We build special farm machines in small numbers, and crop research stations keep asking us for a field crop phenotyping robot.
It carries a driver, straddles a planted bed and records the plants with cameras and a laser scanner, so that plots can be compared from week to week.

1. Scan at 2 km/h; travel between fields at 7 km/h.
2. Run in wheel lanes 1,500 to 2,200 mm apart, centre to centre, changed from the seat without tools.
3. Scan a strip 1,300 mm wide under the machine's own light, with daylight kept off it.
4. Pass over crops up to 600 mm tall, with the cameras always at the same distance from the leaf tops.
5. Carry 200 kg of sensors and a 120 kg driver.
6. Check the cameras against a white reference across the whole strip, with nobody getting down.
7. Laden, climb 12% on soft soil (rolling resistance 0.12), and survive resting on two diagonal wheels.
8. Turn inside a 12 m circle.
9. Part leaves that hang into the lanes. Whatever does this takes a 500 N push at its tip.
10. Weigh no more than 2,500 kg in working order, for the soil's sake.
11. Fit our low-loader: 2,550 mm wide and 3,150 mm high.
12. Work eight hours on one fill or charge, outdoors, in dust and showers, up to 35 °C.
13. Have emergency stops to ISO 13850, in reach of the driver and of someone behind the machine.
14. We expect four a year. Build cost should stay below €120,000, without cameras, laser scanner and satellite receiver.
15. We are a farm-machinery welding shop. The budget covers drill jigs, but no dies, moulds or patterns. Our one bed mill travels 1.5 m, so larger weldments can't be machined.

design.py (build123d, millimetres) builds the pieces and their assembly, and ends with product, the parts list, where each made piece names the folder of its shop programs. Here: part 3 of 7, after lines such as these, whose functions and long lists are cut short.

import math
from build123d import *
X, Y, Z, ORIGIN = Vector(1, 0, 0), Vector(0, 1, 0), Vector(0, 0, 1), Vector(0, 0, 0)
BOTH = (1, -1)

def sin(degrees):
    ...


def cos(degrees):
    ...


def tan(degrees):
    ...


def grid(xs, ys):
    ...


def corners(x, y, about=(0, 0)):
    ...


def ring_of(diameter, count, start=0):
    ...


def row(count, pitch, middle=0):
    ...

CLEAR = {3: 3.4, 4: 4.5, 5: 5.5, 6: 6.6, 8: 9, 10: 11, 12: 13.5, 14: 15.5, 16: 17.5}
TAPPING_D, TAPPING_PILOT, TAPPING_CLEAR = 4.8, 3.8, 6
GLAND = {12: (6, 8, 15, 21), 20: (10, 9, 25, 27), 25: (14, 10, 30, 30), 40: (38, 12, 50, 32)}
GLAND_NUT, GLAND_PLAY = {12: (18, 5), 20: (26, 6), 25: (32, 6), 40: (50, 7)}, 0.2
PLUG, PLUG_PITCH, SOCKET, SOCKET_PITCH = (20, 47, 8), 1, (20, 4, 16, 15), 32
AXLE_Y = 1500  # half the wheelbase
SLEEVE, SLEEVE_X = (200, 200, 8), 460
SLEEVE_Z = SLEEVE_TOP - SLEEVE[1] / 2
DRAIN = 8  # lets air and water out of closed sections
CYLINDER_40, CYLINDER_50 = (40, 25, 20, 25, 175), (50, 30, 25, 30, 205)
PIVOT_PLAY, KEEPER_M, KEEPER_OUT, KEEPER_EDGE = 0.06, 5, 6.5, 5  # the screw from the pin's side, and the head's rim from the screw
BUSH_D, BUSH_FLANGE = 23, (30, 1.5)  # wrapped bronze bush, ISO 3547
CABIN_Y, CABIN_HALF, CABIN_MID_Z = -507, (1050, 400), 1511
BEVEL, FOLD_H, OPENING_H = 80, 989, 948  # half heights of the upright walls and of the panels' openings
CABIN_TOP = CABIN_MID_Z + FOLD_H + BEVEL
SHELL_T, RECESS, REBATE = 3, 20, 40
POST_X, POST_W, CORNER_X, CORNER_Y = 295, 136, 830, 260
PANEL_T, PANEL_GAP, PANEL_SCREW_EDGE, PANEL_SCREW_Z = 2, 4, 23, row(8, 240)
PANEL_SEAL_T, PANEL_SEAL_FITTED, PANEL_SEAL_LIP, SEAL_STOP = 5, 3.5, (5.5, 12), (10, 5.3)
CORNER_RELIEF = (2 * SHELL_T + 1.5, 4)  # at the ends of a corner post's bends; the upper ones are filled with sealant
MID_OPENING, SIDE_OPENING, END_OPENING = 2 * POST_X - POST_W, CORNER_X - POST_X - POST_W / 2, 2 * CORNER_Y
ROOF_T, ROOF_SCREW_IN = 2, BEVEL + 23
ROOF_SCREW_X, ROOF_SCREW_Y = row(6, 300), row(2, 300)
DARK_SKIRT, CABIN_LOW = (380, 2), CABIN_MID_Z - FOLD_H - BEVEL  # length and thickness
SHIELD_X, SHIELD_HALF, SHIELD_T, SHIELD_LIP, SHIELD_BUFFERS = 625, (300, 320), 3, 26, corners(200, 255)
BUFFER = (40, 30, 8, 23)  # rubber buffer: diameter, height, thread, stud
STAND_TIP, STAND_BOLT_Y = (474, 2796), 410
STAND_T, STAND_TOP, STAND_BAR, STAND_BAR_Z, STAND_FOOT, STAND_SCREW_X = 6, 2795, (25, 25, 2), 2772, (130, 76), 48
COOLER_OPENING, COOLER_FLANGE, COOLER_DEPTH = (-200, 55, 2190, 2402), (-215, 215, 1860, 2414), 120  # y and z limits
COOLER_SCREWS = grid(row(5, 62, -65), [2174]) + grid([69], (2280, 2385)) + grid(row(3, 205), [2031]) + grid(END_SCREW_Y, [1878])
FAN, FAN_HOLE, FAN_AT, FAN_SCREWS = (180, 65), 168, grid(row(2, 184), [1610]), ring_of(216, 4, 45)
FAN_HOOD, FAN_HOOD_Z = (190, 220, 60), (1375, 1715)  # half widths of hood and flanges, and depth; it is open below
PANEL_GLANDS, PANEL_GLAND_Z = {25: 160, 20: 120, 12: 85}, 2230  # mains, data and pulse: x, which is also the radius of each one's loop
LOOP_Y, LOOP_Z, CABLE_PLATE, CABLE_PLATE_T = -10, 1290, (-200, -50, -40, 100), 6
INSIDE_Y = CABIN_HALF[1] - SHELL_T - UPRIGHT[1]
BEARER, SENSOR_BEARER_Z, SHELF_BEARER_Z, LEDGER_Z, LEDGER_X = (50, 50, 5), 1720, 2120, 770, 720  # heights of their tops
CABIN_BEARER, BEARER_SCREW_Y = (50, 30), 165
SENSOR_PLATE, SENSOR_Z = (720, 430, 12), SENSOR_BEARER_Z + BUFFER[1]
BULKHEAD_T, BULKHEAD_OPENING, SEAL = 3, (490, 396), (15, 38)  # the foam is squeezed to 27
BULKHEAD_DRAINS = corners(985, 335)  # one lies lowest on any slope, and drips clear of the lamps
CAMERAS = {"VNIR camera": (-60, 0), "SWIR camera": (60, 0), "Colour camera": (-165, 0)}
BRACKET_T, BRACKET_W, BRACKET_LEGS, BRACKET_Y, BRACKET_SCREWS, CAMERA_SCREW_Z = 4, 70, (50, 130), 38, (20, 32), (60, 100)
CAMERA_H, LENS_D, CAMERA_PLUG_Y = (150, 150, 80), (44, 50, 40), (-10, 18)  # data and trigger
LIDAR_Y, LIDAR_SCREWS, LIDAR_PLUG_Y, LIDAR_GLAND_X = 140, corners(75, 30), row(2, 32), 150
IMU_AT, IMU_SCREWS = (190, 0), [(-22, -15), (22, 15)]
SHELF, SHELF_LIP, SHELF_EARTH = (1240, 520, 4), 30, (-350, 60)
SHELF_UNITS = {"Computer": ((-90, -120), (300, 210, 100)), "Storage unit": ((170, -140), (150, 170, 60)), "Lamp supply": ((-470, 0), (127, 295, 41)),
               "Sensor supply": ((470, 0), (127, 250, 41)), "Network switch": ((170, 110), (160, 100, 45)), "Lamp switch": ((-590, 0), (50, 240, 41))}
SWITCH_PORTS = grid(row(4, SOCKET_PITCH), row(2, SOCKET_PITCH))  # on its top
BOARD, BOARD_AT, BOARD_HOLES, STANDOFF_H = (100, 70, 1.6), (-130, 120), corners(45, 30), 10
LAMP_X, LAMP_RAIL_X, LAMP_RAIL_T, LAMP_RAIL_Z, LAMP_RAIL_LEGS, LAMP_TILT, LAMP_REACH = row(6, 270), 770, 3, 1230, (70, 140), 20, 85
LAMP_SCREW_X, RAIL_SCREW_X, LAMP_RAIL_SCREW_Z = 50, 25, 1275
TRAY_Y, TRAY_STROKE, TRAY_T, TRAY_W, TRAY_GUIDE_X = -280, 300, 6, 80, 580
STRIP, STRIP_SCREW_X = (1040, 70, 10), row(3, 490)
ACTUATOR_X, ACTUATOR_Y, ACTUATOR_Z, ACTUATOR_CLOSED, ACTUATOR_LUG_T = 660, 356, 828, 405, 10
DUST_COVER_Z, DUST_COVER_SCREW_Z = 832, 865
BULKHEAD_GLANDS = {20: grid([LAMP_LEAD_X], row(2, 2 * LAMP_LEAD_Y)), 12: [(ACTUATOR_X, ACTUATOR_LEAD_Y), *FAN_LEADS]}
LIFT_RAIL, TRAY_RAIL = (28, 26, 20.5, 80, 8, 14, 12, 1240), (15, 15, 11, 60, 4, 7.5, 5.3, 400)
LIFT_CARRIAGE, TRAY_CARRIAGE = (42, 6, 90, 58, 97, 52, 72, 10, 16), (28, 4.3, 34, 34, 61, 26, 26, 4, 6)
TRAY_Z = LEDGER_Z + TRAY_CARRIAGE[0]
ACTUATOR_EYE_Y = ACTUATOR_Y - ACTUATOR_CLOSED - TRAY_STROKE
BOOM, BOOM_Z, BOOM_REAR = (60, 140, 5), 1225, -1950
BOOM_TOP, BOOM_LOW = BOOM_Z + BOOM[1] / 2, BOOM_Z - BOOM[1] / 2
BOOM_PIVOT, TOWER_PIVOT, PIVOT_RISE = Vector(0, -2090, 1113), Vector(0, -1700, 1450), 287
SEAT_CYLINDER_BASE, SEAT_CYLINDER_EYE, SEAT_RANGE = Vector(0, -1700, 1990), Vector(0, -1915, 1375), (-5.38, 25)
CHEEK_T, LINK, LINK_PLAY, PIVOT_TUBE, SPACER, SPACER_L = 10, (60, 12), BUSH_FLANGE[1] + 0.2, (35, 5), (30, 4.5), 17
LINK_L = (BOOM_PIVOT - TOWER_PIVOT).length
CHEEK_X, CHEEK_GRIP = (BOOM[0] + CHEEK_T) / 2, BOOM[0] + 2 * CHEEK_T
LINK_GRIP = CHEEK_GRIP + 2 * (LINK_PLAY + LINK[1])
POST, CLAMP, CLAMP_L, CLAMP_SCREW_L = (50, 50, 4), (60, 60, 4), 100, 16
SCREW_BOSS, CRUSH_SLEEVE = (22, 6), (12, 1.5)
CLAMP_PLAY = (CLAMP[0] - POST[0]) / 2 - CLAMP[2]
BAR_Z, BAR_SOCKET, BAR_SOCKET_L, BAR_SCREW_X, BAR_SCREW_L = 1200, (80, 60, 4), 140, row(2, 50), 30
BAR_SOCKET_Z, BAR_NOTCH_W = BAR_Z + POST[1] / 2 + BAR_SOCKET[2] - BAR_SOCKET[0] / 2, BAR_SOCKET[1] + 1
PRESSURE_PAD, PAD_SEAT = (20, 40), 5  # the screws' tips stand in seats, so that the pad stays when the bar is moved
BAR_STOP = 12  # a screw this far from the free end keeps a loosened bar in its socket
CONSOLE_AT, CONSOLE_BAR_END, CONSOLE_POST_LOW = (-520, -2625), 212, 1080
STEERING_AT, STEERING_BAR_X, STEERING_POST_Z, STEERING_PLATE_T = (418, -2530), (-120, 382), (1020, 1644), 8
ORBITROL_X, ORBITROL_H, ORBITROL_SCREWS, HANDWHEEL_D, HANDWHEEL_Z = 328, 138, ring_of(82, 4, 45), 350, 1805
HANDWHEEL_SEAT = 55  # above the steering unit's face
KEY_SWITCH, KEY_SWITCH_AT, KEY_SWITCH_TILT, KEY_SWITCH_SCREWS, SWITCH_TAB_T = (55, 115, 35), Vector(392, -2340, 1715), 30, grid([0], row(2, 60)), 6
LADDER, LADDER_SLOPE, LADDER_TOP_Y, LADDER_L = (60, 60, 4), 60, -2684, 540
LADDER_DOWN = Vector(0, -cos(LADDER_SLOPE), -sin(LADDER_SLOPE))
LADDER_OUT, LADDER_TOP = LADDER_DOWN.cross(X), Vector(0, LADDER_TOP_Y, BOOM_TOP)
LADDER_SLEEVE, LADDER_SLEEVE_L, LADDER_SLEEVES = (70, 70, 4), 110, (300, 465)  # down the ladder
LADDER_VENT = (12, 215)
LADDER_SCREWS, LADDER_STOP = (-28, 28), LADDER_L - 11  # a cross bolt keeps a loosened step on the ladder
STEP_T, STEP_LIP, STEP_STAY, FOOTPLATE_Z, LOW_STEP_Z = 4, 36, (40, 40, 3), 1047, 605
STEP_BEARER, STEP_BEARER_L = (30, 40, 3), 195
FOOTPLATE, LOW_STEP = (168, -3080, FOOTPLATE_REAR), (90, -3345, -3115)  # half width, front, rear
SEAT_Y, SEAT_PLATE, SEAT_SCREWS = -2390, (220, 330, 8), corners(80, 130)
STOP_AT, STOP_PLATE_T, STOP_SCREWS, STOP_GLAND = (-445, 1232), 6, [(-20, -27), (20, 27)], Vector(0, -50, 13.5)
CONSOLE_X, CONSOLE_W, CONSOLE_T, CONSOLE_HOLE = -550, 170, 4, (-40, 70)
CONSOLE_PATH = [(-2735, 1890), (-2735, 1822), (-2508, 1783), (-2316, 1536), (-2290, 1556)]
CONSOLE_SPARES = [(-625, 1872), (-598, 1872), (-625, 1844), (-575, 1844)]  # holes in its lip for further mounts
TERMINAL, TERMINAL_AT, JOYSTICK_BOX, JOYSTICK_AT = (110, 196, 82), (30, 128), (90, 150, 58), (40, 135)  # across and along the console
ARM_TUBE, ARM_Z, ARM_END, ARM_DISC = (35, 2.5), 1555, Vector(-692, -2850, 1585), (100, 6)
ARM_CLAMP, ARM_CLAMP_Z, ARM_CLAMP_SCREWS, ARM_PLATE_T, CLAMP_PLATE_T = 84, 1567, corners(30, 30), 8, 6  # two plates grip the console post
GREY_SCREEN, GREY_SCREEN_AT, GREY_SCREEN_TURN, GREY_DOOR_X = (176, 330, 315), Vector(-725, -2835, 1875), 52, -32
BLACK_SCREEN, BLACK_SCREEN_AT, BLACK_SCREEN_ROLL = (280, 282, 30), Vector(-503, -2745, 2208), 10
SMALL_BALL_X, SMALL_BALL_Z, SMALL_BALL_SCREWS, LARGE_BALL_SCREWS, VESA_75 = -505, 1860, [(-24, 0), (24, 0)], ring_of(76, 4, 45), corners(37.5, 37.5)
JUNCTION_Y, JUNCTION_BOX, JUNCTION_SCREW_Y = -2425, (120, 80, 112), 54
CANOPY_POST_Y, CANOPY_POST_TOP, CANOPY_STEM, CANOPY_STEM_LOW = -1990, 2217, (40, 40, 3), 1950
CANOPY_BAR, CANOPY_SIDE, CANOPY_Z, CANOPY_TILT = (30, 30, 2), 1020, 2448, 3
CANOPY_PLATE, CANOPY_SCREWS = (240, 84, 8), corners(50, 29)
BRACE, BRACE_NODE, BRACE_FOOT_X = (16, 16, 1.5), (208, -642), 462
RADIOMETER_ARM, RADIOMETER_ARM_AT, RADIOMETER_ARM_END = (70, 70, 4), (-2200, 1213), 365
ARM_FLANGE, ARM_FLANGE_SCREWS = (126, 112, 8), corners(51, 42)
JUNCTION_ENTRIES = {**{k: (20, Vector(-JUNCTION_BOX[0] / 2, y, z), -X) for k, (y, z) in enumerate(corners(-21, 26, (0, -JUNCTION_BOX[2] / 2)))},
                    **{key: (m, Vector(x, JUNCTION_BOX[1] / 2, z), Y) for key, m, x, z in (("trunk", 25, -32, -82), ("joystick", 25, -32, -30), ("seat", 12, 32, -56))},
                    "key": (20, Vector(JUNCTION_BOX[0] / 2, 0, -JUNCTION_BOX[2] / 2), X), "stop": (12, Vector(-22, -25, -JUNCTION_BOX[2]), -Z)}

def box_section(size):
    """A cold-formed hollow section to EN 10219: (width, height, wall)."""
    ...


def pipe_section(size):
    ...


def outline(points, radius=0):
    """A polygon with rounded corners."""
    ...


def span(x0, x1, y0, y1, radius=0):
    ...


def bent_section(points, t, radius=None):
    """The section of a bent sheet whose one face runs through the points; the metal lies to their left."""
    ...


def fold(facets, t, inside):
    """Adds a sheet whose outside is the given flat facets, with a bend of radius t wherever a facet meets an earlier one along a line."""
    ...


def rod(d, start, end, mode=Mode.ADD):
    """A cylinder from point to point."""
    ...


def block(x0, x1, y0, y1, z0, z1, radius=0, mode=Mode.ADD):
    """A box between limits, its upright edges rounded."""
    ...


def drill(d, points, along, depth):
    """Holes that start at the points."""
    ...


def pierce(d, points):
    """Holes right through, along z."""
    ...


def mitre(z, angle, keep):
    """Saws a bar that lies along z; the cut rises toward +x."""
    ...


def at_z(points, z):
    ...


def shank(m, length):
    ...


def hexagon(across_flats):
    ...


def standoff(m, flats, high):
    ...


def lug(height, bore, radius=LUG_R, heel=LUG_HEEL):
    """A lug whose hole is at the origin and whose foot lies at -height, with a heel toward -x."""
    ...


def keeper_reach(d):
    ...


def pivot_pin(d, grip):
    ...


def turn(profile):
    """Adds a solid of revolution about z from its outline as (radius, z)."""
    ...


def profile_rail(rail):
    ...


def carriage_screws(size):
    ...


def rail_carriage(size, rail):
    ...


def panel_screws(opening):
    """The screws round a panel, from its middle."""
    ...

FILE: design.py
def make_bulkhead():
    (x, y), inset, bevel = CABIN_HALF, RECESS + SHELL_T + 1, BEVEL + 2
    quarter = [(x - inset, CORNER_Y + SHELL_T + 1), (x - SHELL_T, CORNER_Y + SHELL_T + 1), (x - SHELL_T, y - bevel), (x - bevel, y - SHELL_T),
               (CORNER_X + SHELL_T + 1, y - SHELL_T), (CORNER_X + SHELL_T + 1, y - inset)]
    with BuildPart() as sheet:  # the sealing tape between its edge and the panels is left out
        with BuildSketch():
            add(outline([(a * u, b * v) for a, b in ((1, 1), (-1, 1), (-1, -1), (1, -1)) for u, v in quarter[::a * b]], 4))
            RectangleRounded(*BULKHEAD_OPENING, 10, mode=Mode.SUBTRACT)
        extrude(amount=BULKHEAD_T)
        pierce(BUFFER[0] + 4, corners(POST_X, BEARER_SCREW_Y))
        pierce(DRAIN, BULKHEAD_DRAINS)
        for m, points in BULKHEAD_GLANDS.items():
            pierce(m + GLAND_PLAY, points)
    return sheet.part


def make_sensor_seal():
    with BuildPart() as seal:
        with BuildSketch():
            Rectangle(*(side + 2 * SEAL[0] for side in BULKHEAD_OPENING))
            Rectangle(*BULKHEAD_OPENING, mode=Mode.SUBTRACT)
        extrude(amount=SEAL[1])
    return seal.part


def make_panel_seal(opening):
    (lip, high), x, y = PANEL_SEAL_LIP, opening / 2, OPENING_H
    with BuildPart() as seal:  # the rebate lies at z = 0
        block(-x, x, -y, y, 0, high)
        fillet(seal.edges().group_by(Axis.Z)[0], SHELL_T)
        block(lip - x, x - lip, lip - y, y - lip, PANEL_SEAL_T, high, mode=Mode.SUBTRACT)
        block(REBATE - x, x - REBATE, REBATE - y, y - REBATE, 0, high, mode=Mode.SUBTRACT)
        pierce(SEAL_STOP[0], panel_screws(opening))
    return seal.part


def make_seal_stop():
    with BuildPart() as stop:
        rod(SEAL_STOP[0], ORIGIN, Z * PANEL_SEAL_FITTED)
        Hole(SEAL_STOP[1] / 2)
    return stop.part


def make_corner_sealant():
    wide, high = CORNER_RELIEF
    with BuildPart() as sealant:
        Box(wide, wide, high)
    return sealant.part


def wall_panel(opening):
    """Adds a panel with its screw holes."""
    Box(opening - 2 * PANEL_GAP, 2 * (OPENING_H - PANEL_GAP), PANEL_T)
    pierce(TAPPING_CLEAR, panel_screws(opening))


def from_middle(points):
    return [(x, z - CABIN_MID_Z) for x, z in points]


def make_green_panel():
    with BuildPart() as panel:
        wall_panel(SIDE_OPENING)
    return panel.part


def make_middle_panel():
    with BuildPart() as panel:
        wall_panel(MID_OPENING)
    return panel.part


def make_fan_panel():
    with BuildPart() as panel:
        wall_panel(MID_OPENING)
        pierce(FAN_HOLE, from_middle(FAN_AT))
        pierce(CLEAR[4], [(x + u, z + v) for x, z in from_middle(FAN_AT) for u, v in FAN_SCREWS])
        for m, x in PANEL_GLANDS.items():
            pierce(m + GLAND_PLAY, from_middle([(-x, PANEL_GLAND_Z)]))
    return panel.part


FAN_HOOD_SCREWS = [(x, z) for x, z in panel_screws(MID_OPENING) if FAN_HOOD_Z[0] < CABIN_MID_Z + z < FAN_HOOD_Z[1]]


def make_fan_hood():
    (side, flange, deep), (low, top) = FAN_HOOD, FAN_HOOD_Z
    half = [(side - PANEL_T, deep - PANEL_T), (side - PANEL_T, 0), (flange, 0)]
    with BuildPart() as hood:  # the panel lies at y = 0
        extrude(Plane.XY.offset(low) * bent_section([(-x, y) for x, y in half[::-1]] + half, PANEL_T), amount=top - low, dir=Z)
        drill(TAPPING_CLEAR, [(x, 0, CABIN_MID_Z + z) for x, z in FAN_HOOD_SCREWS], Y, PANEL_T)
    return hood.part


def make_hood_lid():
    with BuildPart() as lid:
        block(-FAN_HOOD[0] - 3, FAN_HOOD[0] + 3, 0, FAN_HOOD[2] + 3, 0, PANEL_T, 2)
    return lid.part


def make_cable_plate():
    with BuildPart() as plate:
        block(*CABLE_PLATE, 0, CABLE_PLATE_T, 8)
        for m, x in PANEL_GLANDS.items():
            pierce(m, [(-x, LOOP_Y)])
    return plate.part


def make_end_panel():
    with BuildPart() as panel:
        wall_panel(END_OPENING)
    return panel.part


def make_cooler_panel():
    y0, y1, z0, z1 = COOLER_OPENING
    with BuildPart() as panel:
        wall_panel(END_OPENING)
        block(y0, y1, z0 - CABIN_MID_Z, z1 - CABIN_MID_Z, -PANEL_T, PANEL_T, 6, Mode.SUBTRACT)
        pierce(CLEAR[6], from_middle(COOLER_SCREWS))
    return panel.part


def make_cooler():
    y0, y1, z0, z1 = COOLER_OPENING
    fan = (y0 + 90, z1 - 62)
    with BuildPart() as cooler:  # its face lies at z = 0
        block(*COOLER_FLANGE, -12, 0, 6)
        block(*(limit + 8 * s for limit, s in zip(COOLER_FLANGE, 2 * BOTH)), -COOLER_DEPTH, -12, 6)
        with Locations(*at_z(grid(row(2, 190), row(6, 18, 1960) + row(6, 18, 2330)), -COOLER_DEPTH)):  # the room's air goes in above and comes out below
            Box(160, 10, 16, mode=Mode.SUBTRACT)
        block(y0, y1, z0, z1, -16, 0, 6, Mode.SUBTRACT)
        for d in (104, 76, 48):
            extrude(Pos(*fan, -16) * pipe_section((d, 9)), amount=-12, mode=Mode.SUBTRACT)
        with Locations(*at_z(grid(row(4, 36, fan[0]), row(5, 16, z0 + 50)), -20)):
            Box(28, 9, 8, mode=Mode.SUBTRACT)
        drill(6, COOLER_SCREWS, -Z, 12)
    return cooler.part


def make_filter_fan():
    side, deep = FAN
    with BuildPart() as fan:
        block(-side / 2, side / 2, -side / 2, side / 2, -deep, 0, 6)
        extrude(pipe_section((FAN_HOLE, 50)), amount=4 - deep, mode=Mode.SUBTRACT)
        drill(42, at_z(ring_of(FAN_HOLE - 50, 8), -deep), Z, 4)
        drill(4, FAN_SCREWS, -Z, 12)
    return fan.part


def grommet(hole, sheet):
    half = [(hole / 2, sheet / 2), (hole / 2 + 1.5, sheet / 2), (hole / 2, sheet / 2 + 3), (hole / 2 - 4.5, sheet / 2 + 3)]
    with BuildPart() as ring:
        revolve(Plane.XZ * outline(half + [(r, -z) for r, z in half[::-1]]), Axis.Z)
    return ring.part


ROOF_SCREWS = grid(ROOF_SCREW_X, row(2, 2 * (CABIN_HALF[1] - ROOF_SCREW_IN))) + grid(row(2, 2 * (CABIN_HALF[0] - ROOF_SCREW_IN)), ROOF_SCREW_Y)
ROOF_BUFFERS = [(s * SHIELD_X + x, y) for s in BOTH for x, y in SHIELD_BUFFERS]


def make_roof():
    with BuildPart() as roof:
        with BuildSketch() as sheet:
            Rectangle(*(2 * (half - BEVEL) for half in CABIN_HALF))
            chamfer(sheet.vertices(), BEVEL * tan(22.5))
        extrude(amount=ROOF_T / 2, both=True)
        pierce(TAPPING_CLEAR, ROOF_SCREWS)
        pierce(CLEAR[8], ROOF_BUFFERS)
    return roof.part


def make_dark_skirt():
    (x, y), (long, t) = (half - BEVEL for half in CABIN_HALF), DARK_SKIRT
    with BuildPart() as skirt:  # the cabin's rim lies at z = 0
        block(-x, x, -y, y, -long, 0)
        block(t - x, x - t, t - y, y - t, -long, -t, mode=Mode.SUBTRACT)
        block(REBATE - x, x - REBATE, REBATE - y, y - REBATE, -t, 0, mode=Mode.SUBTRACT)
        pierce(TAPPING_CLEAR, ROOF_SCREWS)
    return skirt.part


def make_rim_frame():
    (x, y), gap = (half - BEVEL for half in CABIN_HALF), 2 * DARK_SKIRT[1]
    with BuildPart() as frame:  # it clamps the skirt's flange and carries its corners
        block(gap - x, x - gap, gap - y, y - gap, -PANEL_T, 0, 4)
        block(REBATE - x, x - REBATE, REBATE - y, y - REBATE, -PANEL_T, 0, mode=Mode.SUBTRACT)
        pierce(TAPPING_CLEAR, ROOF_SCREWS)
    return frame.part


def make_sun_shield():
    with BuildPart() as shield:
        block(-SHIELD_HALF[0], SHIELD_HALF[0], -SHIELD_HALF[1], SHIELD_HALF[1], 0, SHIELD_T, 10)
        pierce(CLEAR[8], SHIELD_BUFFERS)
    return shield.part


def make_lipped_shield():
    (x, y), low = SHIELD_HALF, SHIELD_T - SHIELD_LIP
    with BuildPart() as shield:
        extrude(Plane.YZ * bent_section([(y, low), (y, SHIELD_T), (-y, SHIELD_T), (-y, low)], SHIELD_T), amount=x, both=True)
        pierce(CLEAR[8], SHIELD_BUFFERS)
    return shield.part


def rubber_buffer(size):
    d, high, m, stud = size
    with BuildPart() as buffer:
        turn([(d / 2, 0), (d / 2, 3), (d / 2 - 2, high / 2), (d / 2, high - 3), (d / 2, high)])
        shank(m, stud)
        drill(m, [Z * high], -Z, m + 2)
    return buffer.part


def make_rubber_buffer():
    return rubber_buffer(BUFFER)


def make_roof_knob():
    with BuildPart() as knob:
        turn([(9, 0), (9, 14), (18, 18), (18, 30), (13, 35)])
        shank(8, 12)
    return knob.part

def make_stand_foot():
    with BuildPart() as foot:
        block(-STAND_FOOT[0] / 2, STAND_FOOT[0] / 2, -STAND_FOOT[1] / 2, STAND_FOOT[1] / 2, -STAND_T / 2, STAND_T / 2, 8)
        pierce(CLEAR[8], [(s * STAND_SCREW_X, 0) for s in BOTH])
    return foot.part


def make_stand_cheek():
    y, z = CABIN_HALF[1] - BEVEL / 2 + STAND_T * sin(45), CABIN_TOP - BEVEL / 2 + STAND_T * sin(45)
    with BuildPart() as cheek:
        with BuildSketch() as side:
            add(outline([(y + 23, z - 23), (y + 76, STAND_TOP), (y + 24, STAND_TOP), (y - 23, z + 23)]))
            fillet(side.vertices().group_by(Axis.Y)[-1], 16)
            SlotCenterPoint((Vector(STAND_TIP) + Vector(STAND_BOLT_Y, STAND_BAR_Z)) / 2, STAND_TIP, 28)
            SlotCenterPoint((y + 23, z + 115), (y + 36, z + 185), 18, mode=Mode.SUBTRACT)
        extrude(amount=STAND_T / 2, both=True)
        pierce(CLEAR[8], [(STAND_BOLT_Y, STAND_BAR_Z)])
    return cheek.part


def make_stand_bar():
    with BuildPart() as bar:
        extrude(box_section(STAND_BAR), amount=CABIN_HALF[1] + 30, both=True)
        drill(CLEAR[8], [(STAND_BAR[0] / 2, 0, s * STAND_BOLT_Y) for s in BOTH], -X, STAND_BAR[0])
    return bar.part


# ---------------------------------------------------------------- sensors, lamps and electronics

def bracket_screws(x, y):
    return [(x + s * BRACKET_SCREWS[0], y + BRACKET_Y + BRACKET_SCREWS[1]) for s in BOTH]


def make_sensor_plate():
    with BuildPart() as plate:
        block(-SENSOR_PLATE[0] / 2, SENSOR_PLATE[0] / 2, -SENSOR_PLATE[1] / 2, SENSOR_PLATE[1] / 2, 0, SENSOR_PLATE[2], 20)
        pierce(CLEAR[8], corners(POST_X, BEARER_SCREW_Y))
        for lens, at in zip(LENS_D, CAMERAS.values()):
            pierce(lens + 2, [at])
        pierce(12, [(LIDAR_GLAND_X, LIDAR_Y + y) for y in LIDAR_PLUG_Y])
        pierce(6, [p for at in CAMERAS.values() for p in bracket_screws(*at)])
        pierce(CLEAR[6], [(x, LIDAR_Y + y) for x, y in LIDAR_SCREWS])
        pierce(4, [(IMU_AT[0] + x, IMU_AT[1] + y) for x, y in IMU_SCREWS])
    return plate.part


def make_camera_bracket():
    with BuildPart() as bracket:
        extrude(Plane.YZ * bent_section([(BRACKET_Y, BRACKET_LEGS[1]), (BRACKET_Y, 0), (BRACKET_Y + BRACKET_LEGS[0], 0)], BRACKET_T, 5), amount=BRACKET_W / 2, both=True)
        pierce(CLEAR[6], bracket_screws(0, 0))
        drill(CLEAR[6], [(0, BRACKET_Y, z) for z in CAMERA_SCREW_Z], Y, BRACKET_T)
    return bracket.part


def camera(wide, front, high, lens):
    """A camera that looks down through the sensor plate, with its C-mount lens."""
    with BuildPart() as case:
        block(-wide / 2, wide / 2, -front, BRACKET_Y, 40, 40 + high, 5)
        turn([(lens / 2, -22), (lens / 2, 10), (lens / 2 - 3, 12), (lens / 2 - 3, 28), (12.7, 32), (12.7, 40)])
        drill(lens - 8, [-Z * 22], Z, 3)
        for y in CAMERA_PLUG_Y:
            rod(15, (0, y, 40), (0, y, high + 56))
        drill(6, [(0, BRACKET_Y, z) for z in CAMERA_SCREW_Z], -Y, 10)
    return case.part


def make_vnir_camera():
    return camera(85, 33, CAMERA_H[0], LENS_D[0])


def make_swir_camera():
    return camera(85, 37, CAMERA_H[1], LENS_D[1])


def make_colour_camera():
    return camera(60, 30, CAMERA_H[2], LENS_D[2])


def make_lidar():
    with BuildPart() as lidar:
        extrude(Plane.XZ * outline([(-96, 0), (96, 0), (96, -85), (55, -130), (-55, -130), (-96, -85)], 5), amount=53, both=True)
        block(-70, 70, -20, 20, -131, -124, 4, Mode.SUBTRACT)
        for y in LIDAR_PLUG_Y:
            rod(15, (96, y, -50), (110, y, -50))
        drill(6, LIDAR_SCREWS, -Z, 10)
    return lidar.part


def make_inertial_unit():
    with BuildPart() as unit:
        block(-28, 28, -21, 21, 0, 4, 4)
        block(-17, 17, -21, 21, 4, 24, 4)
        pierce(CLEAR[4], IMU_SCREWS)
    return unit.part


def unit_screws(size):
    return corners(size[0] / 2 - 15, size[1] / 2 - 15)


def make_electronics_shelf():
    y, t = SHELF[1] / 2, SHELF[2]
    with BuildPart() as shelf:
        extrude(Plane.YZ * bent_section([(-y, SHELF_LIP), (-y, 0), (y, 0), (y, SHELF_LIP)], t, 5), amount=SHELF[0] / 2, both=True)
        pierce(CLEAR[8], corners(POST_X, BEARER_SCREW_Y))
        pierce(CLEAR[4], [(at[0] + x, at[1] + y) for at, size in SHELF_UNITS.values() for x, y in unit_screws(size)])
        pierce(3, [(BOARD_AT[0] + x, BOARD_AT[1] + y) for x, y in BOARD_HOLES])
        pierce(CLEAR[6], [SHELF_EARTH])
        block(-60, 70, 10, 110, -1, t + 1, 20, Mode.SUBTRACT)  # the sensors' leads come up here
    return shelf.part


def finned_case(size, fins):
    length, wide, high = size
    with BuildPart() as case:
        block(-length / 2, length / 2, -wide / 2, wide / 2, 0, high, 4)
        with Locations(*[(x, 0, high) for x in row(fins, (length - 30) / fins)]):
            Box((length - 30) / fins / 2, wide - 50, high / 4, mode=Mode.SUBTRACT)
        drill(4, unit_screws(size), Z, 8)
    return case.part


def make_computer():
    return finned_case(SHELF_UNITS["Computer"][1], 18)


def make_storage_unit():
    return finned_case(SHELF_UNITS["Storage unit"][1], 8)


def make_lamp_supply():
    return finned_case(SHELF_UNITS["Lamp supply"][1], 7)


def make_lamp_switch():
    return finned_case(SHELF_UNITS["Lamp switch"][1], 3)


def make_sensor_supply():
    return finned_case(SHELF_UNITS["Sensor supply"][1], 7)


def make_network_switch():
    length, wide, high = size = SHELF_UNITS["Network switch"][1]
    with BuildPart() as case:
        block(-length / 2, length / 2, -wide / 2, wide / 2, 0, high, 4)
        drill(12, at_z(SWITCH_PORTS, high), -Z, PLUG[2] + 1)
        drill(4, unit_screws(size), Z, 8)
    return case.part


def make_timing_board():
    with BuildPart() as board:
        block(-BOARD[0] / 2, BOARD[0] / 2, -BOARD[1] / 2, BOARD[1] / 2, 0, BOARD[2])
        pierce(3.2, BOARD_HOLES)
    return board.part


def make_standoff():
    return standoff(3, 5.5, STANDOFF_H)


def lamp_plane():
    """The underside of the lamp rail's shelf, where the lamps hang; the wall lies at y = 0."""
    along = Vector(0, cos(LAMP_TILT), sin(LAMP_TILT))
    return Plane(Z * LAMP_RAIL_Z + along * LAMP_REACH, X, X.cross(along))


def make_lamp_rail():
    up, out = LAMP_RAIL_LEGS
    with BuildPart() as rail:
        extrude(Plane.YZ * bent_section([(0, LAMP_RAIL_Z + up), (0, LAMP_RAIL_Z), (out * cos(LAMP_TILT), LAMP_RAIL_Z + out * sin(LAMP_TILT))], LAMP_RAIL_T), amount=LAMP_RAIL_X, both=True)
        drill(CLEAR[6], [(k * POST_X + s * RAIL_SCREW_X, 0, LAMP_RAIL_SCREW_Z) for k, s in corners(1, 1)], Y, LAMP_RAIL_T)
        drill(CLEAR[6], [lamp_plane().origin + X * (x + s * LAMP_SCREW_X) for x in LAMP_X for s in BOTH], lamp_plane().z_dir, LAMP_RAIL_T)
    return rail.part


def make_halogen_lamp():
    with BuildPart() as lamp:
        block(-65, 65, -25, 25, -30, 0)
        loft([Plane.XY.offset(-30) * span(-65, 65, -25, 25), Plane.XY.offset(-100) * span(-90, 90, -60, 60)])
        loft([Plane.XY.offset(-40) * span(-62, 62, -20, 20), Plane.XY.offset(-100) * span(-84, 84, -54, 54)], mode=Mode.SUBTRACT)
        rod(10, (-72, 0, -58), (72, 0, -58))
        drill(6, [X * (s * LAMP_SCREW_X) for s in BOTH], -Z, 11)
    return lamp.part


def make_tray_rail():
    return profile_rail(TRAY_RAIL)


def make_tray_carriage():
    return rail_carriage(TRAY_CARRIAGE, TRAY_RAIL)


def make_reference_tray():
    half, end, ear = TRAY_W / 2, ACTUATOR_X + 32, ACTUATOR_EYE_Y - TRAY_Y - 18
    with BuildPart() as tray:
        extrude(outline([(-TRAY_GUIDE_X - 30, -half), (end - 50, -half), (end - 50, ear), (end, ear), (end, half), (-TRAY_GUIDE_X - 30, half)], 5), amount=TRAY_T)
        pierce(CLEAR[4], [(s * TRAY_GUIDE_X + x, y) for s in BOTH for x, y in carriage_screws(TRAY_CARRIAGE)])
        pierce(4, [(x, 0) for x in STRIP_SCREW_X])
    return tray.part


def make_reference_strip():
    with BuildPart() as strip:
        block(-STRIP[0] / 2, STRIP[0] / 2, -STRIP[1] / 2, STRIP[1] / 2, 0, STRIP[2])
        pierce(CLEAR[4], [(x, 0) for x in STRIP_SCREW_X])
    return strip.part


def make_tray_lug():
    with BuildPart() as plate:
        extrude(lug(ACTUATOR_Z - TRAY_Z - TRAY_T, 5, 11, 40), amount=ACTUATOR_LUG_T / 2, both=True)
    return plate.part


def make_ledger_lug():
    with BuildPart() as plate:
        extrude(lug(ACTUATOR_Z - LEDGER_Z, 5, 11, 19), amount=ACTUATOR_LUG_T / 2, both=True)
    return plate.part


def make_actuator_housing():
    with BuildPart() as housing:  # the rear pin lies along y, the rod points to +z and the motor lies at -x
        block(-60, 22, -22, 22, 24, 54, 20)
        block(-10, 10, -9.8, 9.8, 0, 24)
        rod(20, -Y * 9.8, Y * 9.8)
        rod(33, Z * 54, Z * (ACTUATOR_CLOSED - 50))
        rod(34, (-38, 0, 54), (-38, 0, 112))
        drill(20.2, [Z * 42], Z, ACTUATOR_CLOSED)
        drill(26.2, [Z * 42], Z, TRAY_STROKE + 6)
        drill(6.2, [-Y * 10], Y, 20)
    return housing.part


def make_actuator_rod():
    with BuildPart() as ram:
        rod(19.6, Z * 10, Z * (42 - ACTUATOR_CLOSED))
        rod(26, Z * (48 - ACTUATOR_CLOSED), Z * (42 - ACTUATOR_CLOSED))
        drill(6.2, [-Y * 10], Y, 20)
    return ram.part


def make_shoulder_screw():
    with BuildPart() as screw:  # its shoulder seats at z = 0
        turn([(3, 0), (3, 20), (5, 20), (5, 24.5)])
        extrude(Plane.XY.offset(24.5) * hexagon(3), amount=-2.5, mode=Mode.SUBTRACT)
        shank(5, 9.5)
    return screw.part


def make_dust_cover():
    reach = INSIDE_Y + TRAY_Y + TRAY_W / 2 + 10
    with BuildPart() as cover:
        extrude(Plane.YZ * bent_section([(0, DUST_COVER_SCREW_Z + 15), (0, DUST_COVER_Z), (reach, DUST_COVER_Z)], PANEL_T), amount=STRIP[0] / 2 + 15, both=True)
        drill(CLEAR[6], [(k * POST_X + s * RAIL_SCREW_X, 0, DUST_COVER_SCREW_Z) for k, s in corners(1, 1)], Y, PANEL_T)
    return cover.part


# ---------------------------------------------------------------- operator station

def side_view(point):
    return point.Y, point.Z


def make_boom():
    front = LADDER_TOP_Y + LADDER[1] / 2 / sin(LADDER_SLOPE) - BOOM[1] / 2 / tan(LADDER_SLOPE)
    with BuildPart() as boom:  # x is up, y to the right of the driver, and z runs forward from the rear end
        extrude(box_section((BOOM[1], BOOM[0], BOOM[2])), amount=BOOM_REAR - front + BOOM[1])
        mitre(BOOM_REAR - front, LADDER_SLOPE - 90, Keep.BOTTOM)
        with BuildSketch(Plane.XZ):
            with Locations(*boom_notches()):
                RectangleRounded(BOOM[1], BAR_NOTCH_W, 2 * BAR_SOCKET[2], align=(Align.MAX, Align.CENTER))
        extrude(amount=BOOM[0], both=True, mode=Mode.SUBTRACT)
        drill(5, [(-BOOM[1] / 2, 0, BOOM_REAR - JUNCTION_Y + s * JUNCTION_SCREW_Y) for s in BOTH], X, BOOM[2] + 1)
        drill(CLEAR[8], [(RADIOMETER_ARM_AT[1] - BOOM_Z + z, -BOOM[0] / 2, BOOM_REAR - RADIOMETER_ARM_AT[0] + y) for y, z in ARM_FLANGE_SCREWS], Y, BOOM[2] + 1)  # clear the screws' tips
    return boom.part


def boom_notches():
    """The tops of the notches that take the cross bars' sockets."""
    return [(BAR_SOCKET_Z + BAR_SOCKET[0] / 2 - BOOM_Z, BOOM_REAR - y) for _, y in (CONSOLE_AT, STEERING_AT)]


def make_bar_socket():
    return clamp_sleeve(BAR_SOCKET, BAR_SOCKET_L, BAR_SCREW_X)


def make_pressure_pad():
    with BuildPart() as pad:  # x is down
        Box(*PRESSURE_PAD, BAR_SOCKET_L)
        drill(CLEAR[10], [(PRESSURE_PAD[0] / 2, 0, z) for z in BAR_SCREW_X], -X, PAD_SEAT)
    return pad.part


def make_boom_cheek():
    (y, z), (eye_y, eye_z), top = side_view(BOOM_PIVOT), side_view(SEAT_CYLINDER_EYE), BOOM_PIVOT.Z + PIVOT_RISE
    with BuildPart() as cheek:
        extrude(outline([(y - 38, z - 38), (y + 38, z - 38), (y + 50, BOOM_LOW + 25), (BOOM_REAR - 12, BOOM_LOW + 25), (eye_y + 32, eye_z - 30), (eye_y + 32, eye_z + 32),
                         (y - 38, top + 42)], 26), amount=CHEEK_T / 2, both=True)
        pierce(BUSH_D, [(y, z), (y, top)])
        pierce(CYLINDER_40[2], [(eye_y, eye_z)])
        pierce(KEEPER_M, [(eye_y - keeper_reach(CYLINDER_40[2]), eye_z)])
    return cheek.part


def make_tower_plate():
    (y, z), top, face = side_view(TOWER_PIVOT), SEAT_CYLINDER_BASE.Z + 36, -AXLE_Y - SLEEVE[0] / 2
    with BuildPart() as plate:
        with BuildSketch() as side:
            add(outline([(face, SLEEVE_Z - 80), (face, SLEEVE_Z + 80), (y + 48, SLEEVE_Z + 130), (y + 36, top), (y - 36, top), (y - 60, SLEEVE_Z + 100), (y - 38, z - 38), (y + 30, z - 38)]))
            fillet(side.vertices().filter_by_position(Axis.X, y - 100, face - 1), 24)
        extrude(amount=CHEEK_T / 2, both=True)
        pierce(BUSH_D, [(y, z), (y, z + PIVOT_RISE)])
        pierce(CYLINDER_40[2], [side_view(SEAT_CYLINDER_BASE)])
        pierce(KEEPER_M, [side_view(SEAT_CYLINDER_BASE - Z * keeper_reach(CYLINDER_40[2]))])
    return plate.part


def make_seat_link():
    with BuildPart() as link:
        with BuildSketch():
            SlotCenterToCenter(LINK_L, LINK[0])
        extrude(amount=LINK[1] / 2, both=True)
        pierce(CYLINDER_40[2], [(s * LINK_L / 2, 0) for s in BOTH])
        pierce(KEEPER_M, [(s * (LINK_L / 2 - keeper_reach(CYLINDER_40[2])), 0) for s in BOTH])
    return link.part


def make_link_bush():
    flange, t = BUSH_FLANGE
    with BuildPart() as bush:  # 0.04 tight in its plate
        turn([(BUSH_D / 2 - 0.3, -CHEEK_T), (BUSH_D / 2 + 0.02, 0.8 - CHEEK_T), (BUSH_D / 2 + 0.02, 0), (flange / 2, 0), (flange / 2, t)])
        Hole(CYLINDER_40[2] / 2 + 0.01)
    return bush.part


def make_link_pin():
    return pivot_pin(CYLINDER_40[2], LINK_GRIP)


def make_cheek_pin():
    return pivot_pin(CYLINDER_40[2], CHEEK_GRIP)


def make_pivot_tube():
    with BuildPart() as tube:
        extrude(pipe_section(PIVOT_TUBE), amount=BOOM[0] / 2, both=True)  # it leads the grease to both bushes
    return tube.part


def make_eye_spacer():
    with BuildPart() as tube:
        extrude(pipe_section(SPACER), amount=SPACER_L / 2, both=True)
    return tube.part


def clamp_sleeve(size, length, screws=(0,)):
    """A short box that slides on a post; its screws come from +x."""
    with BuildPart() as sleeve:
        extrude(box_section(size), amount=length / 2, both=True)
        drill(10, [(size[0] / 2, 0, z) for z in screws], -X, size[2] + 1)
    return sleeve.part


def make_screw_boss():
    with BuildPart() as boss:
        rod(SCREW_BOSS[0], ORIGIN, Z * SCREW_BOSS[1])
        Hole(5)
    return boss.part


def make_frame_boss():
    return make_screw_boss()


def make_clamp_sleeve():
    with BuildPart() as sleeve:
        add(clamp_sleeve(CLAMP, CLAMP_L))
        drill(CLEAR[4], [(-CLAMP[0] / 2, 0, z) for z in row(2, 30)], X, CLAMP[2] + 1)  # it hangs by these for plating
    return sleeve.part


def make_mast_socket():
    return clamp_sleeve(CLAMP, CLAMP_L)


def make_ladder_sleeve():
    return clamp_sleeve(LADDER_SLEEVE, LADDER_SLEEVE_L, LADDER_SCREWS)


def make_ladder():
    with BuildPart() as ladder:  # z runs down it, x faces up and forward
        extrude(Plane.XY.offset(-LADDER[0]) * box_section(LADDER), amount=LADDER_L + LADDER[0])
        mitre(0, 90 - LADDER_SLOPE, Keep.TOP)
        drill(CRUSH_SLEEVE[0] + 0.1, [(0, -LADDER[1] / 2, LADDER_STOP)], Y, LADDER[1])
        drill(DRAIN, [(LADDER_VENT[0], -LADDER[1] / 2, LADDER_VENT[1])], Y, LADDER[1])
    return ladder.part


def make_stop_sleeve():
    with BuildPart() as sleeve:  # welded through the ladder's end, it takes the cross bolt's pull
        extrude(pipe_section(CRUSH_SLEEVE), amount=LADDER[1] / 2, both=True)
    return sleeve.part


def stay_top():
    return LADDER_TOP + LADDER_DOWN * (LADDER_SLEEVES[1] - 32) + LADDER_OUT * ((LADDER_SLEEVE[0] + STEP_STAY[0]) / 2 - CLAMP_PLAY)


def make_step_stay():
    length = (stay_top().Z - LOW_STEP_Z) / sin(LADDER_SLOPE)
    with BuildPart() as stay:
        extrude(box_section(STEP_STAY), amount=length + STEP_STAY[0])
        mitre(length, 90 - LADDER_SLOPE, Keep.BOTTOM)
        drill(DRAIN, [(0, STEP_STAY[1] / 2, length - 12)], -Y, STEP_STAY[2] + 1)
    return stay.part


def make_step_bearer():
    with BuildPart() as bearer:  # x is up, and z runs forward from the rear edge of its top
        extrude(box_section(STEP_BEARER), amount=STEP_BEARER_L)
        mitre(STEP_BEARER[0] / 2 / tan(LADDER_SLOPE), LADDER_SLOPE - 90, Keep.TOP)
    return bearer.part


def tread(size):
    """Adds a tread with lips at the front and sides; its top lies at z = 0."""
    (x, front, rear), relief, low = size, 2.5 * STEP_T, -STEP_LIP
    half = [(x - relief, front), (x - relief, front + relief), (x, front + relief), (x, rear)]
    fold([at_z(half + [(-u, v) for u, v in half[::-1]], 0),
          [(relief - x, front, 0), (x - relief, front, 0), (x - relief, front, low), (relief - x, front, low)],
          *[[(s * x, front + relief, 0), (s * x, rear, 0), (s * x, rear, low), (s * x, front + relief, low)] for s in BOTH]], STEP_T, (0, rear, low))
    pierce(14, grid([s * u for s in BOTH for u in range(45, x - 25, 45)], row(3, 50, front + 95)))  # for grip


def make_footplate():
    with BuildPart() as plate:
        tread(FOOTPLATE)
    return plate.part


def make_low_step():
    with BuildPart() as step:
        tread(LOW_STEP)
    return step.part


def make_seat_plate():
    with BuildPart() as plate:
        block(-SEAT_PLATE[0] / 2, SEAT_PLATE[0] / 2, -SEAT_PLATE[1] / 2, SEAT_PLATE[1] / 2, 0, SEAT_PLATE[2], 12)
        pierce(CLEAR[8], SEAT_SCREWS)
    return plate.part


def make_seat_suspension():
    with BuildPart() as base:
        for s in BOTH:  # slide rails
            block(s * 80 - 18, s * 80 + 18, -170, 175, 0, 24)
        extrude(Plane.YZ * outline([(-165, 24), (170, 24), (195, 110), (160, 165), (-200, 165), (-200, 145), (-165, 100)], 8), amount=108, both=True)
        for y, z in ((-120, 55), (120, 55), (-150, 135), (90, 135)):  # the scissors' pivots
            rod(22, (-116, y, z), (116, y, z))
        rod(16, (0, -160, 90), (0, -215, 90))
        rod(56, (0, -215, 90), (0, -240, 90))  # sets the driver's weight
        with BuildLine() as lever:  # frees the slide
            FilletPolyline((-88, -160, 14), (-88, -210, 14), (-88, -210, 145), radius=25)
        sweep(Plane(lever.line @ 0, z_dir=Y) * pipe_section((16, 3)))
        drill(8, SEAT_SCREWS, Z, 16)
    return base.part


def make_seat_pan():
    rows = [(-255, 380, 196, 222), (-245, 440, 182, 236), (-215, 470, 168, 243), (-150, 480, 165, 240), (-40, 484, 165, 232), (80, 470, 165, 236),
            (160, 420, 165, 252), (205, 340, 175, 268), (225, 250, 200, 270)]  # y, width, underside, top
    with BuildPart() as pan:
        loft([Plane.XZ.offset(-y) * span(-w / 2, w / 2, low, top, 0.45 * (top - low)) for y, w, low, top in rows], ruled=True)
        for x in row(4, 88):  # seams between the cushion's ribs
            rod(16, (x, -260, 244), (x, 90, 233), Mode.SUBTRACT)
    return pan.part


def make_seat_back():
    half = [(0, 262, 0, 300, 572), (90, 254, 14, 300, 572), (165, 220, 36, 300, 562), (212, 160, 62, 300, 480), (232, 85, 82, 302, 402),
            (237, 10, 90, 305, 384), (237, -60, 90, 310, 386), (237, -105, 90, 326, 376)]  # x, y, turn, underside, top
    rows = [(-x, y, -a, low, top) for x, y, a, low, top in half[:0:-1]] + half
    with BuildPart() as pad:
        Box(84, 36, 62)
        fillet(pad.edges(), 14)
    with BuildPart() as back:
        loft([Plane((x, y, 0), (sin(a), cos(a), 0), (cos(a), -sin(a), 0)) * span(-22, 22, low, top, 19) for x, y, a, low, top in rows])
        with Locations(*[Location((x, y, z), -a) for x, y, a in ((-98, 228, -17), (0, 241, 0), (98, 228, 17)) for z in (405, 490)]):
            add(pad.part)
        extrude(Plane.YZ * outline([(225, 212), (268, 212), (296, 260), (296, 420), (270, 420), (270, 272), (255, 255), (225, 255)]), amount=60, both=True)
    return back.part


def cross_bar(length):
    with BuildPart() as bar:  # z runs from its free end
        extrude(box_section(POST), amount=length)
        drill(CLEAR[6], [(POST[0] / 2, 0, BAR_STOP)], -X, POST[2] + 1)
    return bar.part


def make_console_bar():
    return cross_bar(CONSOLE_BAR_END - CONSOLE_AT[0] - CLAMP[0] / 2)


def make_steering_bar():
    return cross_bar(STEERING_BAR_X[1] - STEERING_BAR_X[0])


def make_steering_post():
    with BuildPart() as post:
        extrude(box_section(POST), amount=STEERING_POST_Z[1] - STEERING_POST_Z[0])
    return post.part


def make_steering_plate():
    with BuildPart() as plate:
        block(-52, STEERING_AT[0] - ORBITROL_X + 34, -48, 48, 0, STEERING_PLATE_T, 12)
        Hole(23)
        pierce(CLEAR[10], ORBITROL_SCREWS)
    return plate.part


def key_switch_plane():
    """The back of the key switch; y runs up it."""
    return Plane(KEY_SWITCH_AT, (0, cos(KEY_SWITCH_TILT), sin(KEY_SWITCH_TILT)), X)


def make_switch_tab():
    y, z, on_switch = STEERING_AT[1], STEERING_POST_Z[1] + STEERING_PLATE_T, key_switch_plane().from_local_coords
    head = [side_view(on_switch(p)) for p in ((18, -50), (18, 45), (-18, 45), (-18, -15))]
    with BuildPart() as tab:
        extrude(outline([(y, z), (y + 195, z), *head, (y, z + 16)], 4), amount=SWITCH_TAB_T / 2, both=True)
        pierce(CLEAR[4], [side_view(on_switch(p)) for p in KEY_SWITCH_SCREWS])
    return tab.part


def make_key_switch():
    x, y, high = KEY_SWITCH[0] / 2, KEY_SWITCH[1] / 2, KEY_SWITCH[2]
    with BuildPart() as box:
        block(-x, x, -y, y, 0, high - 4, 8)
        block(5 - x, x - 5, -20, y - 6, high - 4, high, 8)  # flap over the key
        rod(15, (0, -y, high / 2), (0, -y - 15, high / 2))  # M12 gland
        drill(4, KEY_SWITCH_SCREWS, Z, 12)
    return box.part


ORBITROL_PORTS = [Vector(x, 58, z) for x, z in corners(20, 20, (0, -55))]


def make_steering_unit():
    with BuildPart() as unit:
        block(-43, 43, -43, 43, -96, 0, 14)
        turn([(38, -ORBITROL_H), (42, 4 - ORBITROL_H), (42, -96), (22, -96), (22, HANDWHEEL_SEAT - 10)])
        for port in ORBITROL_PORTS:
            rod(18, port - Y * 20, port)
        drill(10, ORBITROL_SCREWS, -Z, 16)
        drill(22.1, [-Z * 80], Z, 200)
        drill(32.1, [-Z * 80], Z, 60)
    return unit.part


def make_steering_shaft():
    with BuildPart() as shaft:
        turn([(16, -80), (16, -20), (11, -20), (11, HANDWHEEL_SEAT), (6, HANDWHEEL_SEAT), (6, HANDWHEEL_SEAT + 40)])
        extrude(Plane.XY.offset(HANDWHEEL_SEAT) * hexagon(15), amount=23)  # the serration
    return shaft.part


def make_steering_wheel():
    rim, r = HANDWHEEL_Z - STEERING_POST_Z[1] - HANDWHEEL_SEAT, HANDWHEEL_D / 2 - 14
    with BuildPart() as spoke:
        extrude(Plane.XZ * outline([(22, 12), (70, 50), (r, rim - 7), (r - 2, rim + 5), (64, 64), (22, 47)]), amount=11, both=True)
    with BuildPart() as wheel:
        turn([(26, 0), (38, 44), (34, 56)])
        with BuildSketch(Plane.XZ):
            with Locations((r, rim)):
                Circle(14)
        revolve(axis=Axis.Z)
        with PolarLocations(0, 3, 10):
            add(spoke.part)
        extrude(hexagon(15.1), amount=60, mode=Mode.SUBTRACT)
        drill(36, [Z * 25], Z, 60)
    return wheel.part


def console_plane(k):
    """The underside of the console's flat (k = 1) or slope (k = 2); y runs toward the driver."""
    start, end = (Vector(CONSOLE_X, *p) for p in CONSOLE_PATH[k:k + 2])
    return Plane(start, X, X.cross(end - start))


def make_console_post():
    (y0, z0), (y1, z1) = CONSOLE_PATH[1:3]
    slope = (z1 - z0) / (y1 - y0)
    length = z0 + slope * (CONSOLE_AT[1] - CLAMP_PLAY - y0) - CONSOLE_POST_LOW
    with BuildPart() as post:  # x points to the rear
        extrude(box_section(POST), amount=length + POST[0])
        mitre(length, math.degrees(math.atan(slope)), Keep.BOTTOM)
    return post.part


def make_console():
    with BuildPart() as console:
        extrude(Plane.YZ.offset(CONSOLE_X) * bent_section(CONSOLE_PATH, CONSOLE_T), amount=CONSOLE_W / 2, both=True)
        for k, size, (u, v) in ((1, TERMINAL, TERMINAL_AT), (2, JOYSTICK_BOX, JOYSTICK_AT)):
            drill(CLEAR[4], [console_plane(k).from_local_coords((u + x, v + y)) for x, y in unit_screws(size)], console_plane(k).z_dir, CONSOLE_T)
        drill(50, [console_plane(2).from_local_coords(CONSOLE_HOLE)], console_plane(2).z_dir, CONSOLE_T)
        drill(CLEAR[6], [(SMALL_BALL_X + x, CONSOLE_PATH[0][0], SMALL_BALL_Z + z) for x, z in SMALL_BALL_SCREWS], Y, CONSOLE_T)
        drill(CLEAR[6], [(x, CONSOLE_PATH[0][0], z) for x, z in CONSOLE_SPARES], Y, CONSOLE_T)
    return console.part


def make_drive_terminal():
    x, y, high = TERMINAL[0] / 2, TERMINAL[1] / 2, TERMINAL[2]
    with BuildPart() as terminal:
        block(-x, x, -y, y, 0, high, 6)
        block(12 - x, x - 12, 14 - y, 0, high - 2, high, 3, Mode.SUBTRACT)
        for u, v in grid(row(3, 30), (30, 66)):
            rod(16, (u, v, high), (u, v, high + 8))
        drill(4, unit_screws(TERMINAL), Z, 8)
    return terminal.part


def make_joystick_box():
    x, y, high = JOYSTICK_BOX[0] / 2, JOYSTICK_BOX[1] / 2, JOYSTICK_BOX[2]
    with BuildPart() as box:
        block(-x, x, -y, y, 0, high, 10)
        fillet(box.edges().group_by(Axis.Z)[-1], 6)
        turn([(20, high), (8, high + 10), (5, high + 18), (11, high + 22), (9, high + 28)])
        drill(4, unit_screws(JOYSTICK_BOX), Z, 8)
    return box.part


def make_stop_plate():
    with BuildPart() as plate:
        block(-35, 35, -38, 38, -STOP_PLATE_T, 0, 5)
        pierce(4, STOP_SCREWS)
    return plate.part


def make_stop_base():
    with BuildPart() as base:
        block(-34, 34, -34, 34, 0, 27, 5)
        block(-31.5, 31.5, -31.5, 31.5, 2.5, 27, 3.5, Mode.SUBTRACT)
        pierce(CLEAR[4], STOP_SCREWS)
        rod(20, STOP_GLAND + Y * 17, STOP_GLAND)  # M20 gland
    return base.part


def make_stop_lid():
    with BuildPart() as lid:
        block(-34, 34, -34, 34, 27, 53, 5)
        fillet(lid.edges().group_by(Axis.Z)[-1], 2)
        block(-31.5, 31.5, -31.5, 31.5, 27, 50.5, 3.5, Mode.SUBTRACT)
        Hole(11)
        drill(6, at_z(corners(27.5, 27.5), 53), -Z, 1.5)
    return lid.part


def make_stop_button():
    with BuildPart() as button:
        turn([(14.5, 44), (14.5, 50.5), (11, 50.5), (11, 53), (15, 53), (15, 64), (9, 64), (9, 73), (20, 73), (20, 83), (17, 89), (10, 92)])
    return button.part


def arm_start():
    return Vector(CONSOLE_AT[0] - POST[0] / 2 - ARM_PLATE_T, CONSOLE_AT[1] - CLAMP_PLAY, ARM_Z)


def arm_run():
    return Vector(ARM_END.X, ARM_END.Y, ARM_Z) - arm_start()


def clamp_plate(t, hole):
    with BuildPart() as plate:
        block(-ARM_CLAMP / 2, ARM_CLAMP / 2, -ARM_CLAMP / 2, ARM_CLAMP / 2, 0, t, 6)
        pierce(hole, ARM_CLAMP_SCREWS)
    return plate.part


def make_arm_plate():
    return clamp_plate(ARM_PLATE_T, 6)


def make_clamp_plate():
    return clamp_plate(CLAMP_PLATE_T, CLEAR[6])


def make_screen_arm():
    run = arm_run()
    with BuildPart() as arm:  # x is up
        extrude(Plane.XY.offset(-ARM_TUBE[0]) * pipe_section(ARM_TUBE), amount=run.length + 2 * ARM_TUBE[0])
        mitre(run.length, -45, Keep.BOTTOM)
        split(bisect_by=Plane(ORIGIN, z_dir=Plane(ORIGIN, Z, run).to_local_coords(-X)), keep=Keep.TOP)
    return arm.part


def make_screen_riser():
    with BuildPart() as riser:  # x points along the arm
        extrude(Plane.XY.offset(-ARM_TUBE[0]) * pipe_section(ARM_TUBE), amount=ARM_END.Z - ARM_DISC[1] - ARM_Z + ARM_TUBE[0])
        mitre(0, -45, Keep.TOP)
    return riser.part


def make_screen_disc():
    with BuildPart() as disc:
        rod(ARM_DISC[0], ORIGIN, -Z * ARM_DISC[1])
        pierce(CLEAR[6], LARGE_BALL_SCREWS)
        Hole(4.5)  # vents the arm
    return disc.part


def ball_mount(ball, stem, arm, feet):
    """Two balls on plates, pinched by an arm with a wing screw. Each foot is (plane, plate diameter, screws)."""
    centres = [plane.origin + plane.z_dir * stem for plane, _, _ in feet]
    middle, along = (centres[0] + centres[1]) / 2, centres[1] - centres[0]
    across = Plane(middle, X - along * (along.X / along.dot(along)), along)
    with BuildPart() as jaws:
        rows = [(0.2 * along.length, 0.88), (along.length / 2, 1), (along.length / 2 + 0.35 * ball, 0.88), (along.length / 2 + 0.6 * ball, 0.55)]  # from the middle, and girth
        loft([Plane.XY.offset(z) * span(-k * arm[0] / 2, k * arm[0] / 2, -k * arm[1] / 2, k * arm[1] / 2, 0.42 * k * arm[1]) for z, k in [(-z, k) for z, k in rows[::-1]] + rows], ruled=True)
        wing = arm[0] / 2 + 40
        Box(3, 2 * arm[1], 2 * along.length + 2 * ball, mode=Mode.SUBTRACT)  # the gap between its two jaws
        rod(14, -X * (arm[0] / 2 + 4), X * wing)
        extrude(Plane.YZ.offset(wing - 16) * span(-42, 42, -9, 9, 8), amount=20)
    with BuildPart() as mount:
        add(across.location * Rot(0, 0, 200 * (ball > 40)) * jaws.part)
        for (plane, d, screws), centre in zip(feet, centres):
            rod(d, plane.origin, plane.origin + plane.z_dir * 6)
            rod(0.5 * ball, plane.origin, centre)
            drill(CLEAR[6], [plane.from_local_coords(p) for p in screws], plane.z_dir, 6)
    return mount.part


GREY_FEET = [Plane(ARM_END, arm_run(), Z), Plane(GREY_SCREEN_AT + Vector(60, -10, 0), X, -Z)]
BLACK_FEET = [Plane((SMALL_BALL_X, CONSOLE_PATH[0][0], SMALL_BALL_Z), X, -Y),
              Plane(BLACK_SCREEN_AT - Y * 12, (cos(BLACK_SCREEN_ROLL), 0, sin(BLACK_SCREEN_ROLL)), -Y)]
GREY_PLACE = Location(GREY_SCREEN_AT, GREY_SCREEN_TURN)
GREY_THREADS = [(GREY_PLACE.inverse() * Pos(GREY_FEET[1].from_local_coords(p))).position for p in LARGE_BALL_SCREWS]


def make_short_ball_mount():
    return ball_mount(57, 72, (96, 74), [(plane, 94, LARGE_BALL_SCREWS) for plane in GREY_FEET])


def make_long_ball_mount():
    return ball_mount(38, 52, (62, 46), [(BLACK_FEET[0], 62, SMALL_BALL_SCREWS), (BLACK_FEET[1], 124, VESA_75)])

def make_grey_screen():
    x, y, high = GREY_SCREEN[0] / 2, GREY_SCREEN[1] / 2, GREY_SCREEN[2]
    with BuildPart() as screen:
        block(-x, x, -y, y, 0, high, 4)
        block(-x, 3 - x, 20 - y, y - 20, 20, high - 20, mode=Mode.SUBTRACT)
        for z in (50, 190):  # vent hoods
            extrude(Plane.YZ.offset(GREY_DOOR_X) * outline([(-y, z), (-y - 9, z), (-y - 3, z + 72), (-y, z + 72)]), amount=32, both=True)
        with BuildSketch(Plane.YZ.offset(GREY_DOOR_X)):  # the door's seam
            add(span(-y - 10, y + 1, -1, high + 1))
            add(span(1 - y, y - 1, 1, high - 1), mode=Mode.SUBTRACT)
        extrude(amount=1.5, mode=Mode.SUBTRACT)
        for z in (28, high - 28):  # the seams of the case's top and bottom
            block(GREY_DOOR_X, x, -y, 1 - y, z, z + 1.5, mode=Mode.SUBTRACT)
        drill(6, GREY_THREADS, Z, 10)
    return screen.part


def make_screen_glass():
    x, y, high = GREY_SCREEN[0] / 2, GREY_SCREEN[1] / 2, GREY_SCREEN[2]
    with BuildPart() as glass:
        block(-x, 3 - x, 20 - y, y - 20, 20, high - 20)
    return glass.part


def make_black_screen():
    x, y, deep = BLACK_SCREEN[0] / 2, BLACK_SCREEN[1] / 2, BLACK_SCREEN[2] + 12
    with BuildPart() as screen:  # its VESA 75 pad lies at z = 0
        block(-x, x, -y, y, -deep, -12, 14)
        block(-112, 92, -120, 128, -12, -6, 10)
        block(-90, 75, -95, 105, -12, 0, 10)
        block(16 - x, x - 16, 16 - y, y - 16, -deep, 2 - deep, 4, Mode.SUBTRACT)
        for v in row(4, 36):  # sockets
            rod(16, (108, v, -12), (108, v, -5))
        drill(6, VESA_75, -Z, 10)
    return screen.part


def make_junction_box():
    x, y, high = JUNCTION_BOX[0] / 2, JUNCTION_BOX[1] / 2, JUNCTION_BOX[2]
    with BuildPart() as box:
        block(-x, x, -y, y, -high, 0, 5)
        block(-18, 18, -JUNCTION_SCREW_Y - 10, JUNCTION_SCREW_Y + 10, -4, 0, 5)
        pierce(CLEAR[5], [(0, s * JUNCTION_SCREW_Y) for s in BOTH])
        drill(7, [(u, -y, v) for u, v in corners(x - 12, high / 2 - 10, (0, -high / 2))], Y, 2)
        for m, at, out in JUNCTION_ENTRIES.values():
            drill(m, [at], -out, GLAND[m][1] + 1)
    return box.part


# ---------------------------------------------------------------- canopy frame and antenna mast

def make_canopy_post():
    length = CANOPY_POST_TOP - BOOM_TOP
    with BuildPart() as post:
        extrude(box_section(POST), amount=length)
        drill(10, [(0, POST[1] / 2, length - CLAMP_L / 2)], -Y, POST[2] + 1)
        drill(DRAIN, [(0, POST[1] / 2, 12)], -Y, POST[2] + 1)
    return post.part


def canopy_plane():
    """Through the middle of the frame's bars; its origin is the middle of the rear bar."""
    return Plane((0, CANOPY_POST_Y - CLAMP_PLAY, CANOPY_Z), X, (0, -sin(CANOPY_TILT), cos(CANOPY_TILT)))


def make_canopy_stem():
    length = CANOPY_Z - (CANOPY_BAR[1] / 2 + 2 * CANOPY_PLATE[2]) / cos(CANOPY_TILT) - CANOPY_STEM_LOW
    with BuildPart() as stem:  # x points to the rear
        extrude(box_section(CANOPY_STEM), amount=length + 10)
        mitre(length, CANOPY_TILT, Keep.BOTTOM)
        drill(DRAIN, [(-CANOPY_STEM[0] / 2, 0, length - 14)], X, CANOPY_STEM[2] + 1)
    return stem.part


def canopy_plate(hole):
    with BuildPart() as plate:
        block(-CANOPY_PLATE[0] / 2, CANOPY_PLATE[0] / 2, -CANOPY_PLATE[1] / 2, CANOPY_PLATE[1] / 2, -CANOPY_PLATE[2], 0, 8)
        pierce(hole, CANOPY_SCREWS)
    return plate.part


def make_stem_plate():
    return canopy_plate(CLEAR[8])


def make_canopy_plate():
    return canopy_plate(8)


def make_canopy_bar():
    half = (CANOPY_SIDE - CANOPY_BAR[0]) / 2
    with BuildPart() as bar:  # x points out of the frame
        extrude(box_section(CANOPY_BAR), amount=CANOPY_SIDE, both=True)
        mitre(half, 45, Keep.BOTTOM)
        mitre(-half, -45, Keep.TOP)
        drill(DRAIN / 2, [(0, CANOPY_BAR[1] / 2, half - 40)], -Y, CANOPY_BAR[2] + 1)
    return bar.part


def brace_run(side):
    """Where a slanting brace starts at the node, and its run to the rear bar."""
    start = Vector(BRACE_NODE) if side > 0 else Vector(BRACE_NODE) - Vector(BRACE[0] / 2, BRACE[0])
    return start, Vector(side * BRACE_FOOT_X, -CANOPY_BAR[0] / 2) - start
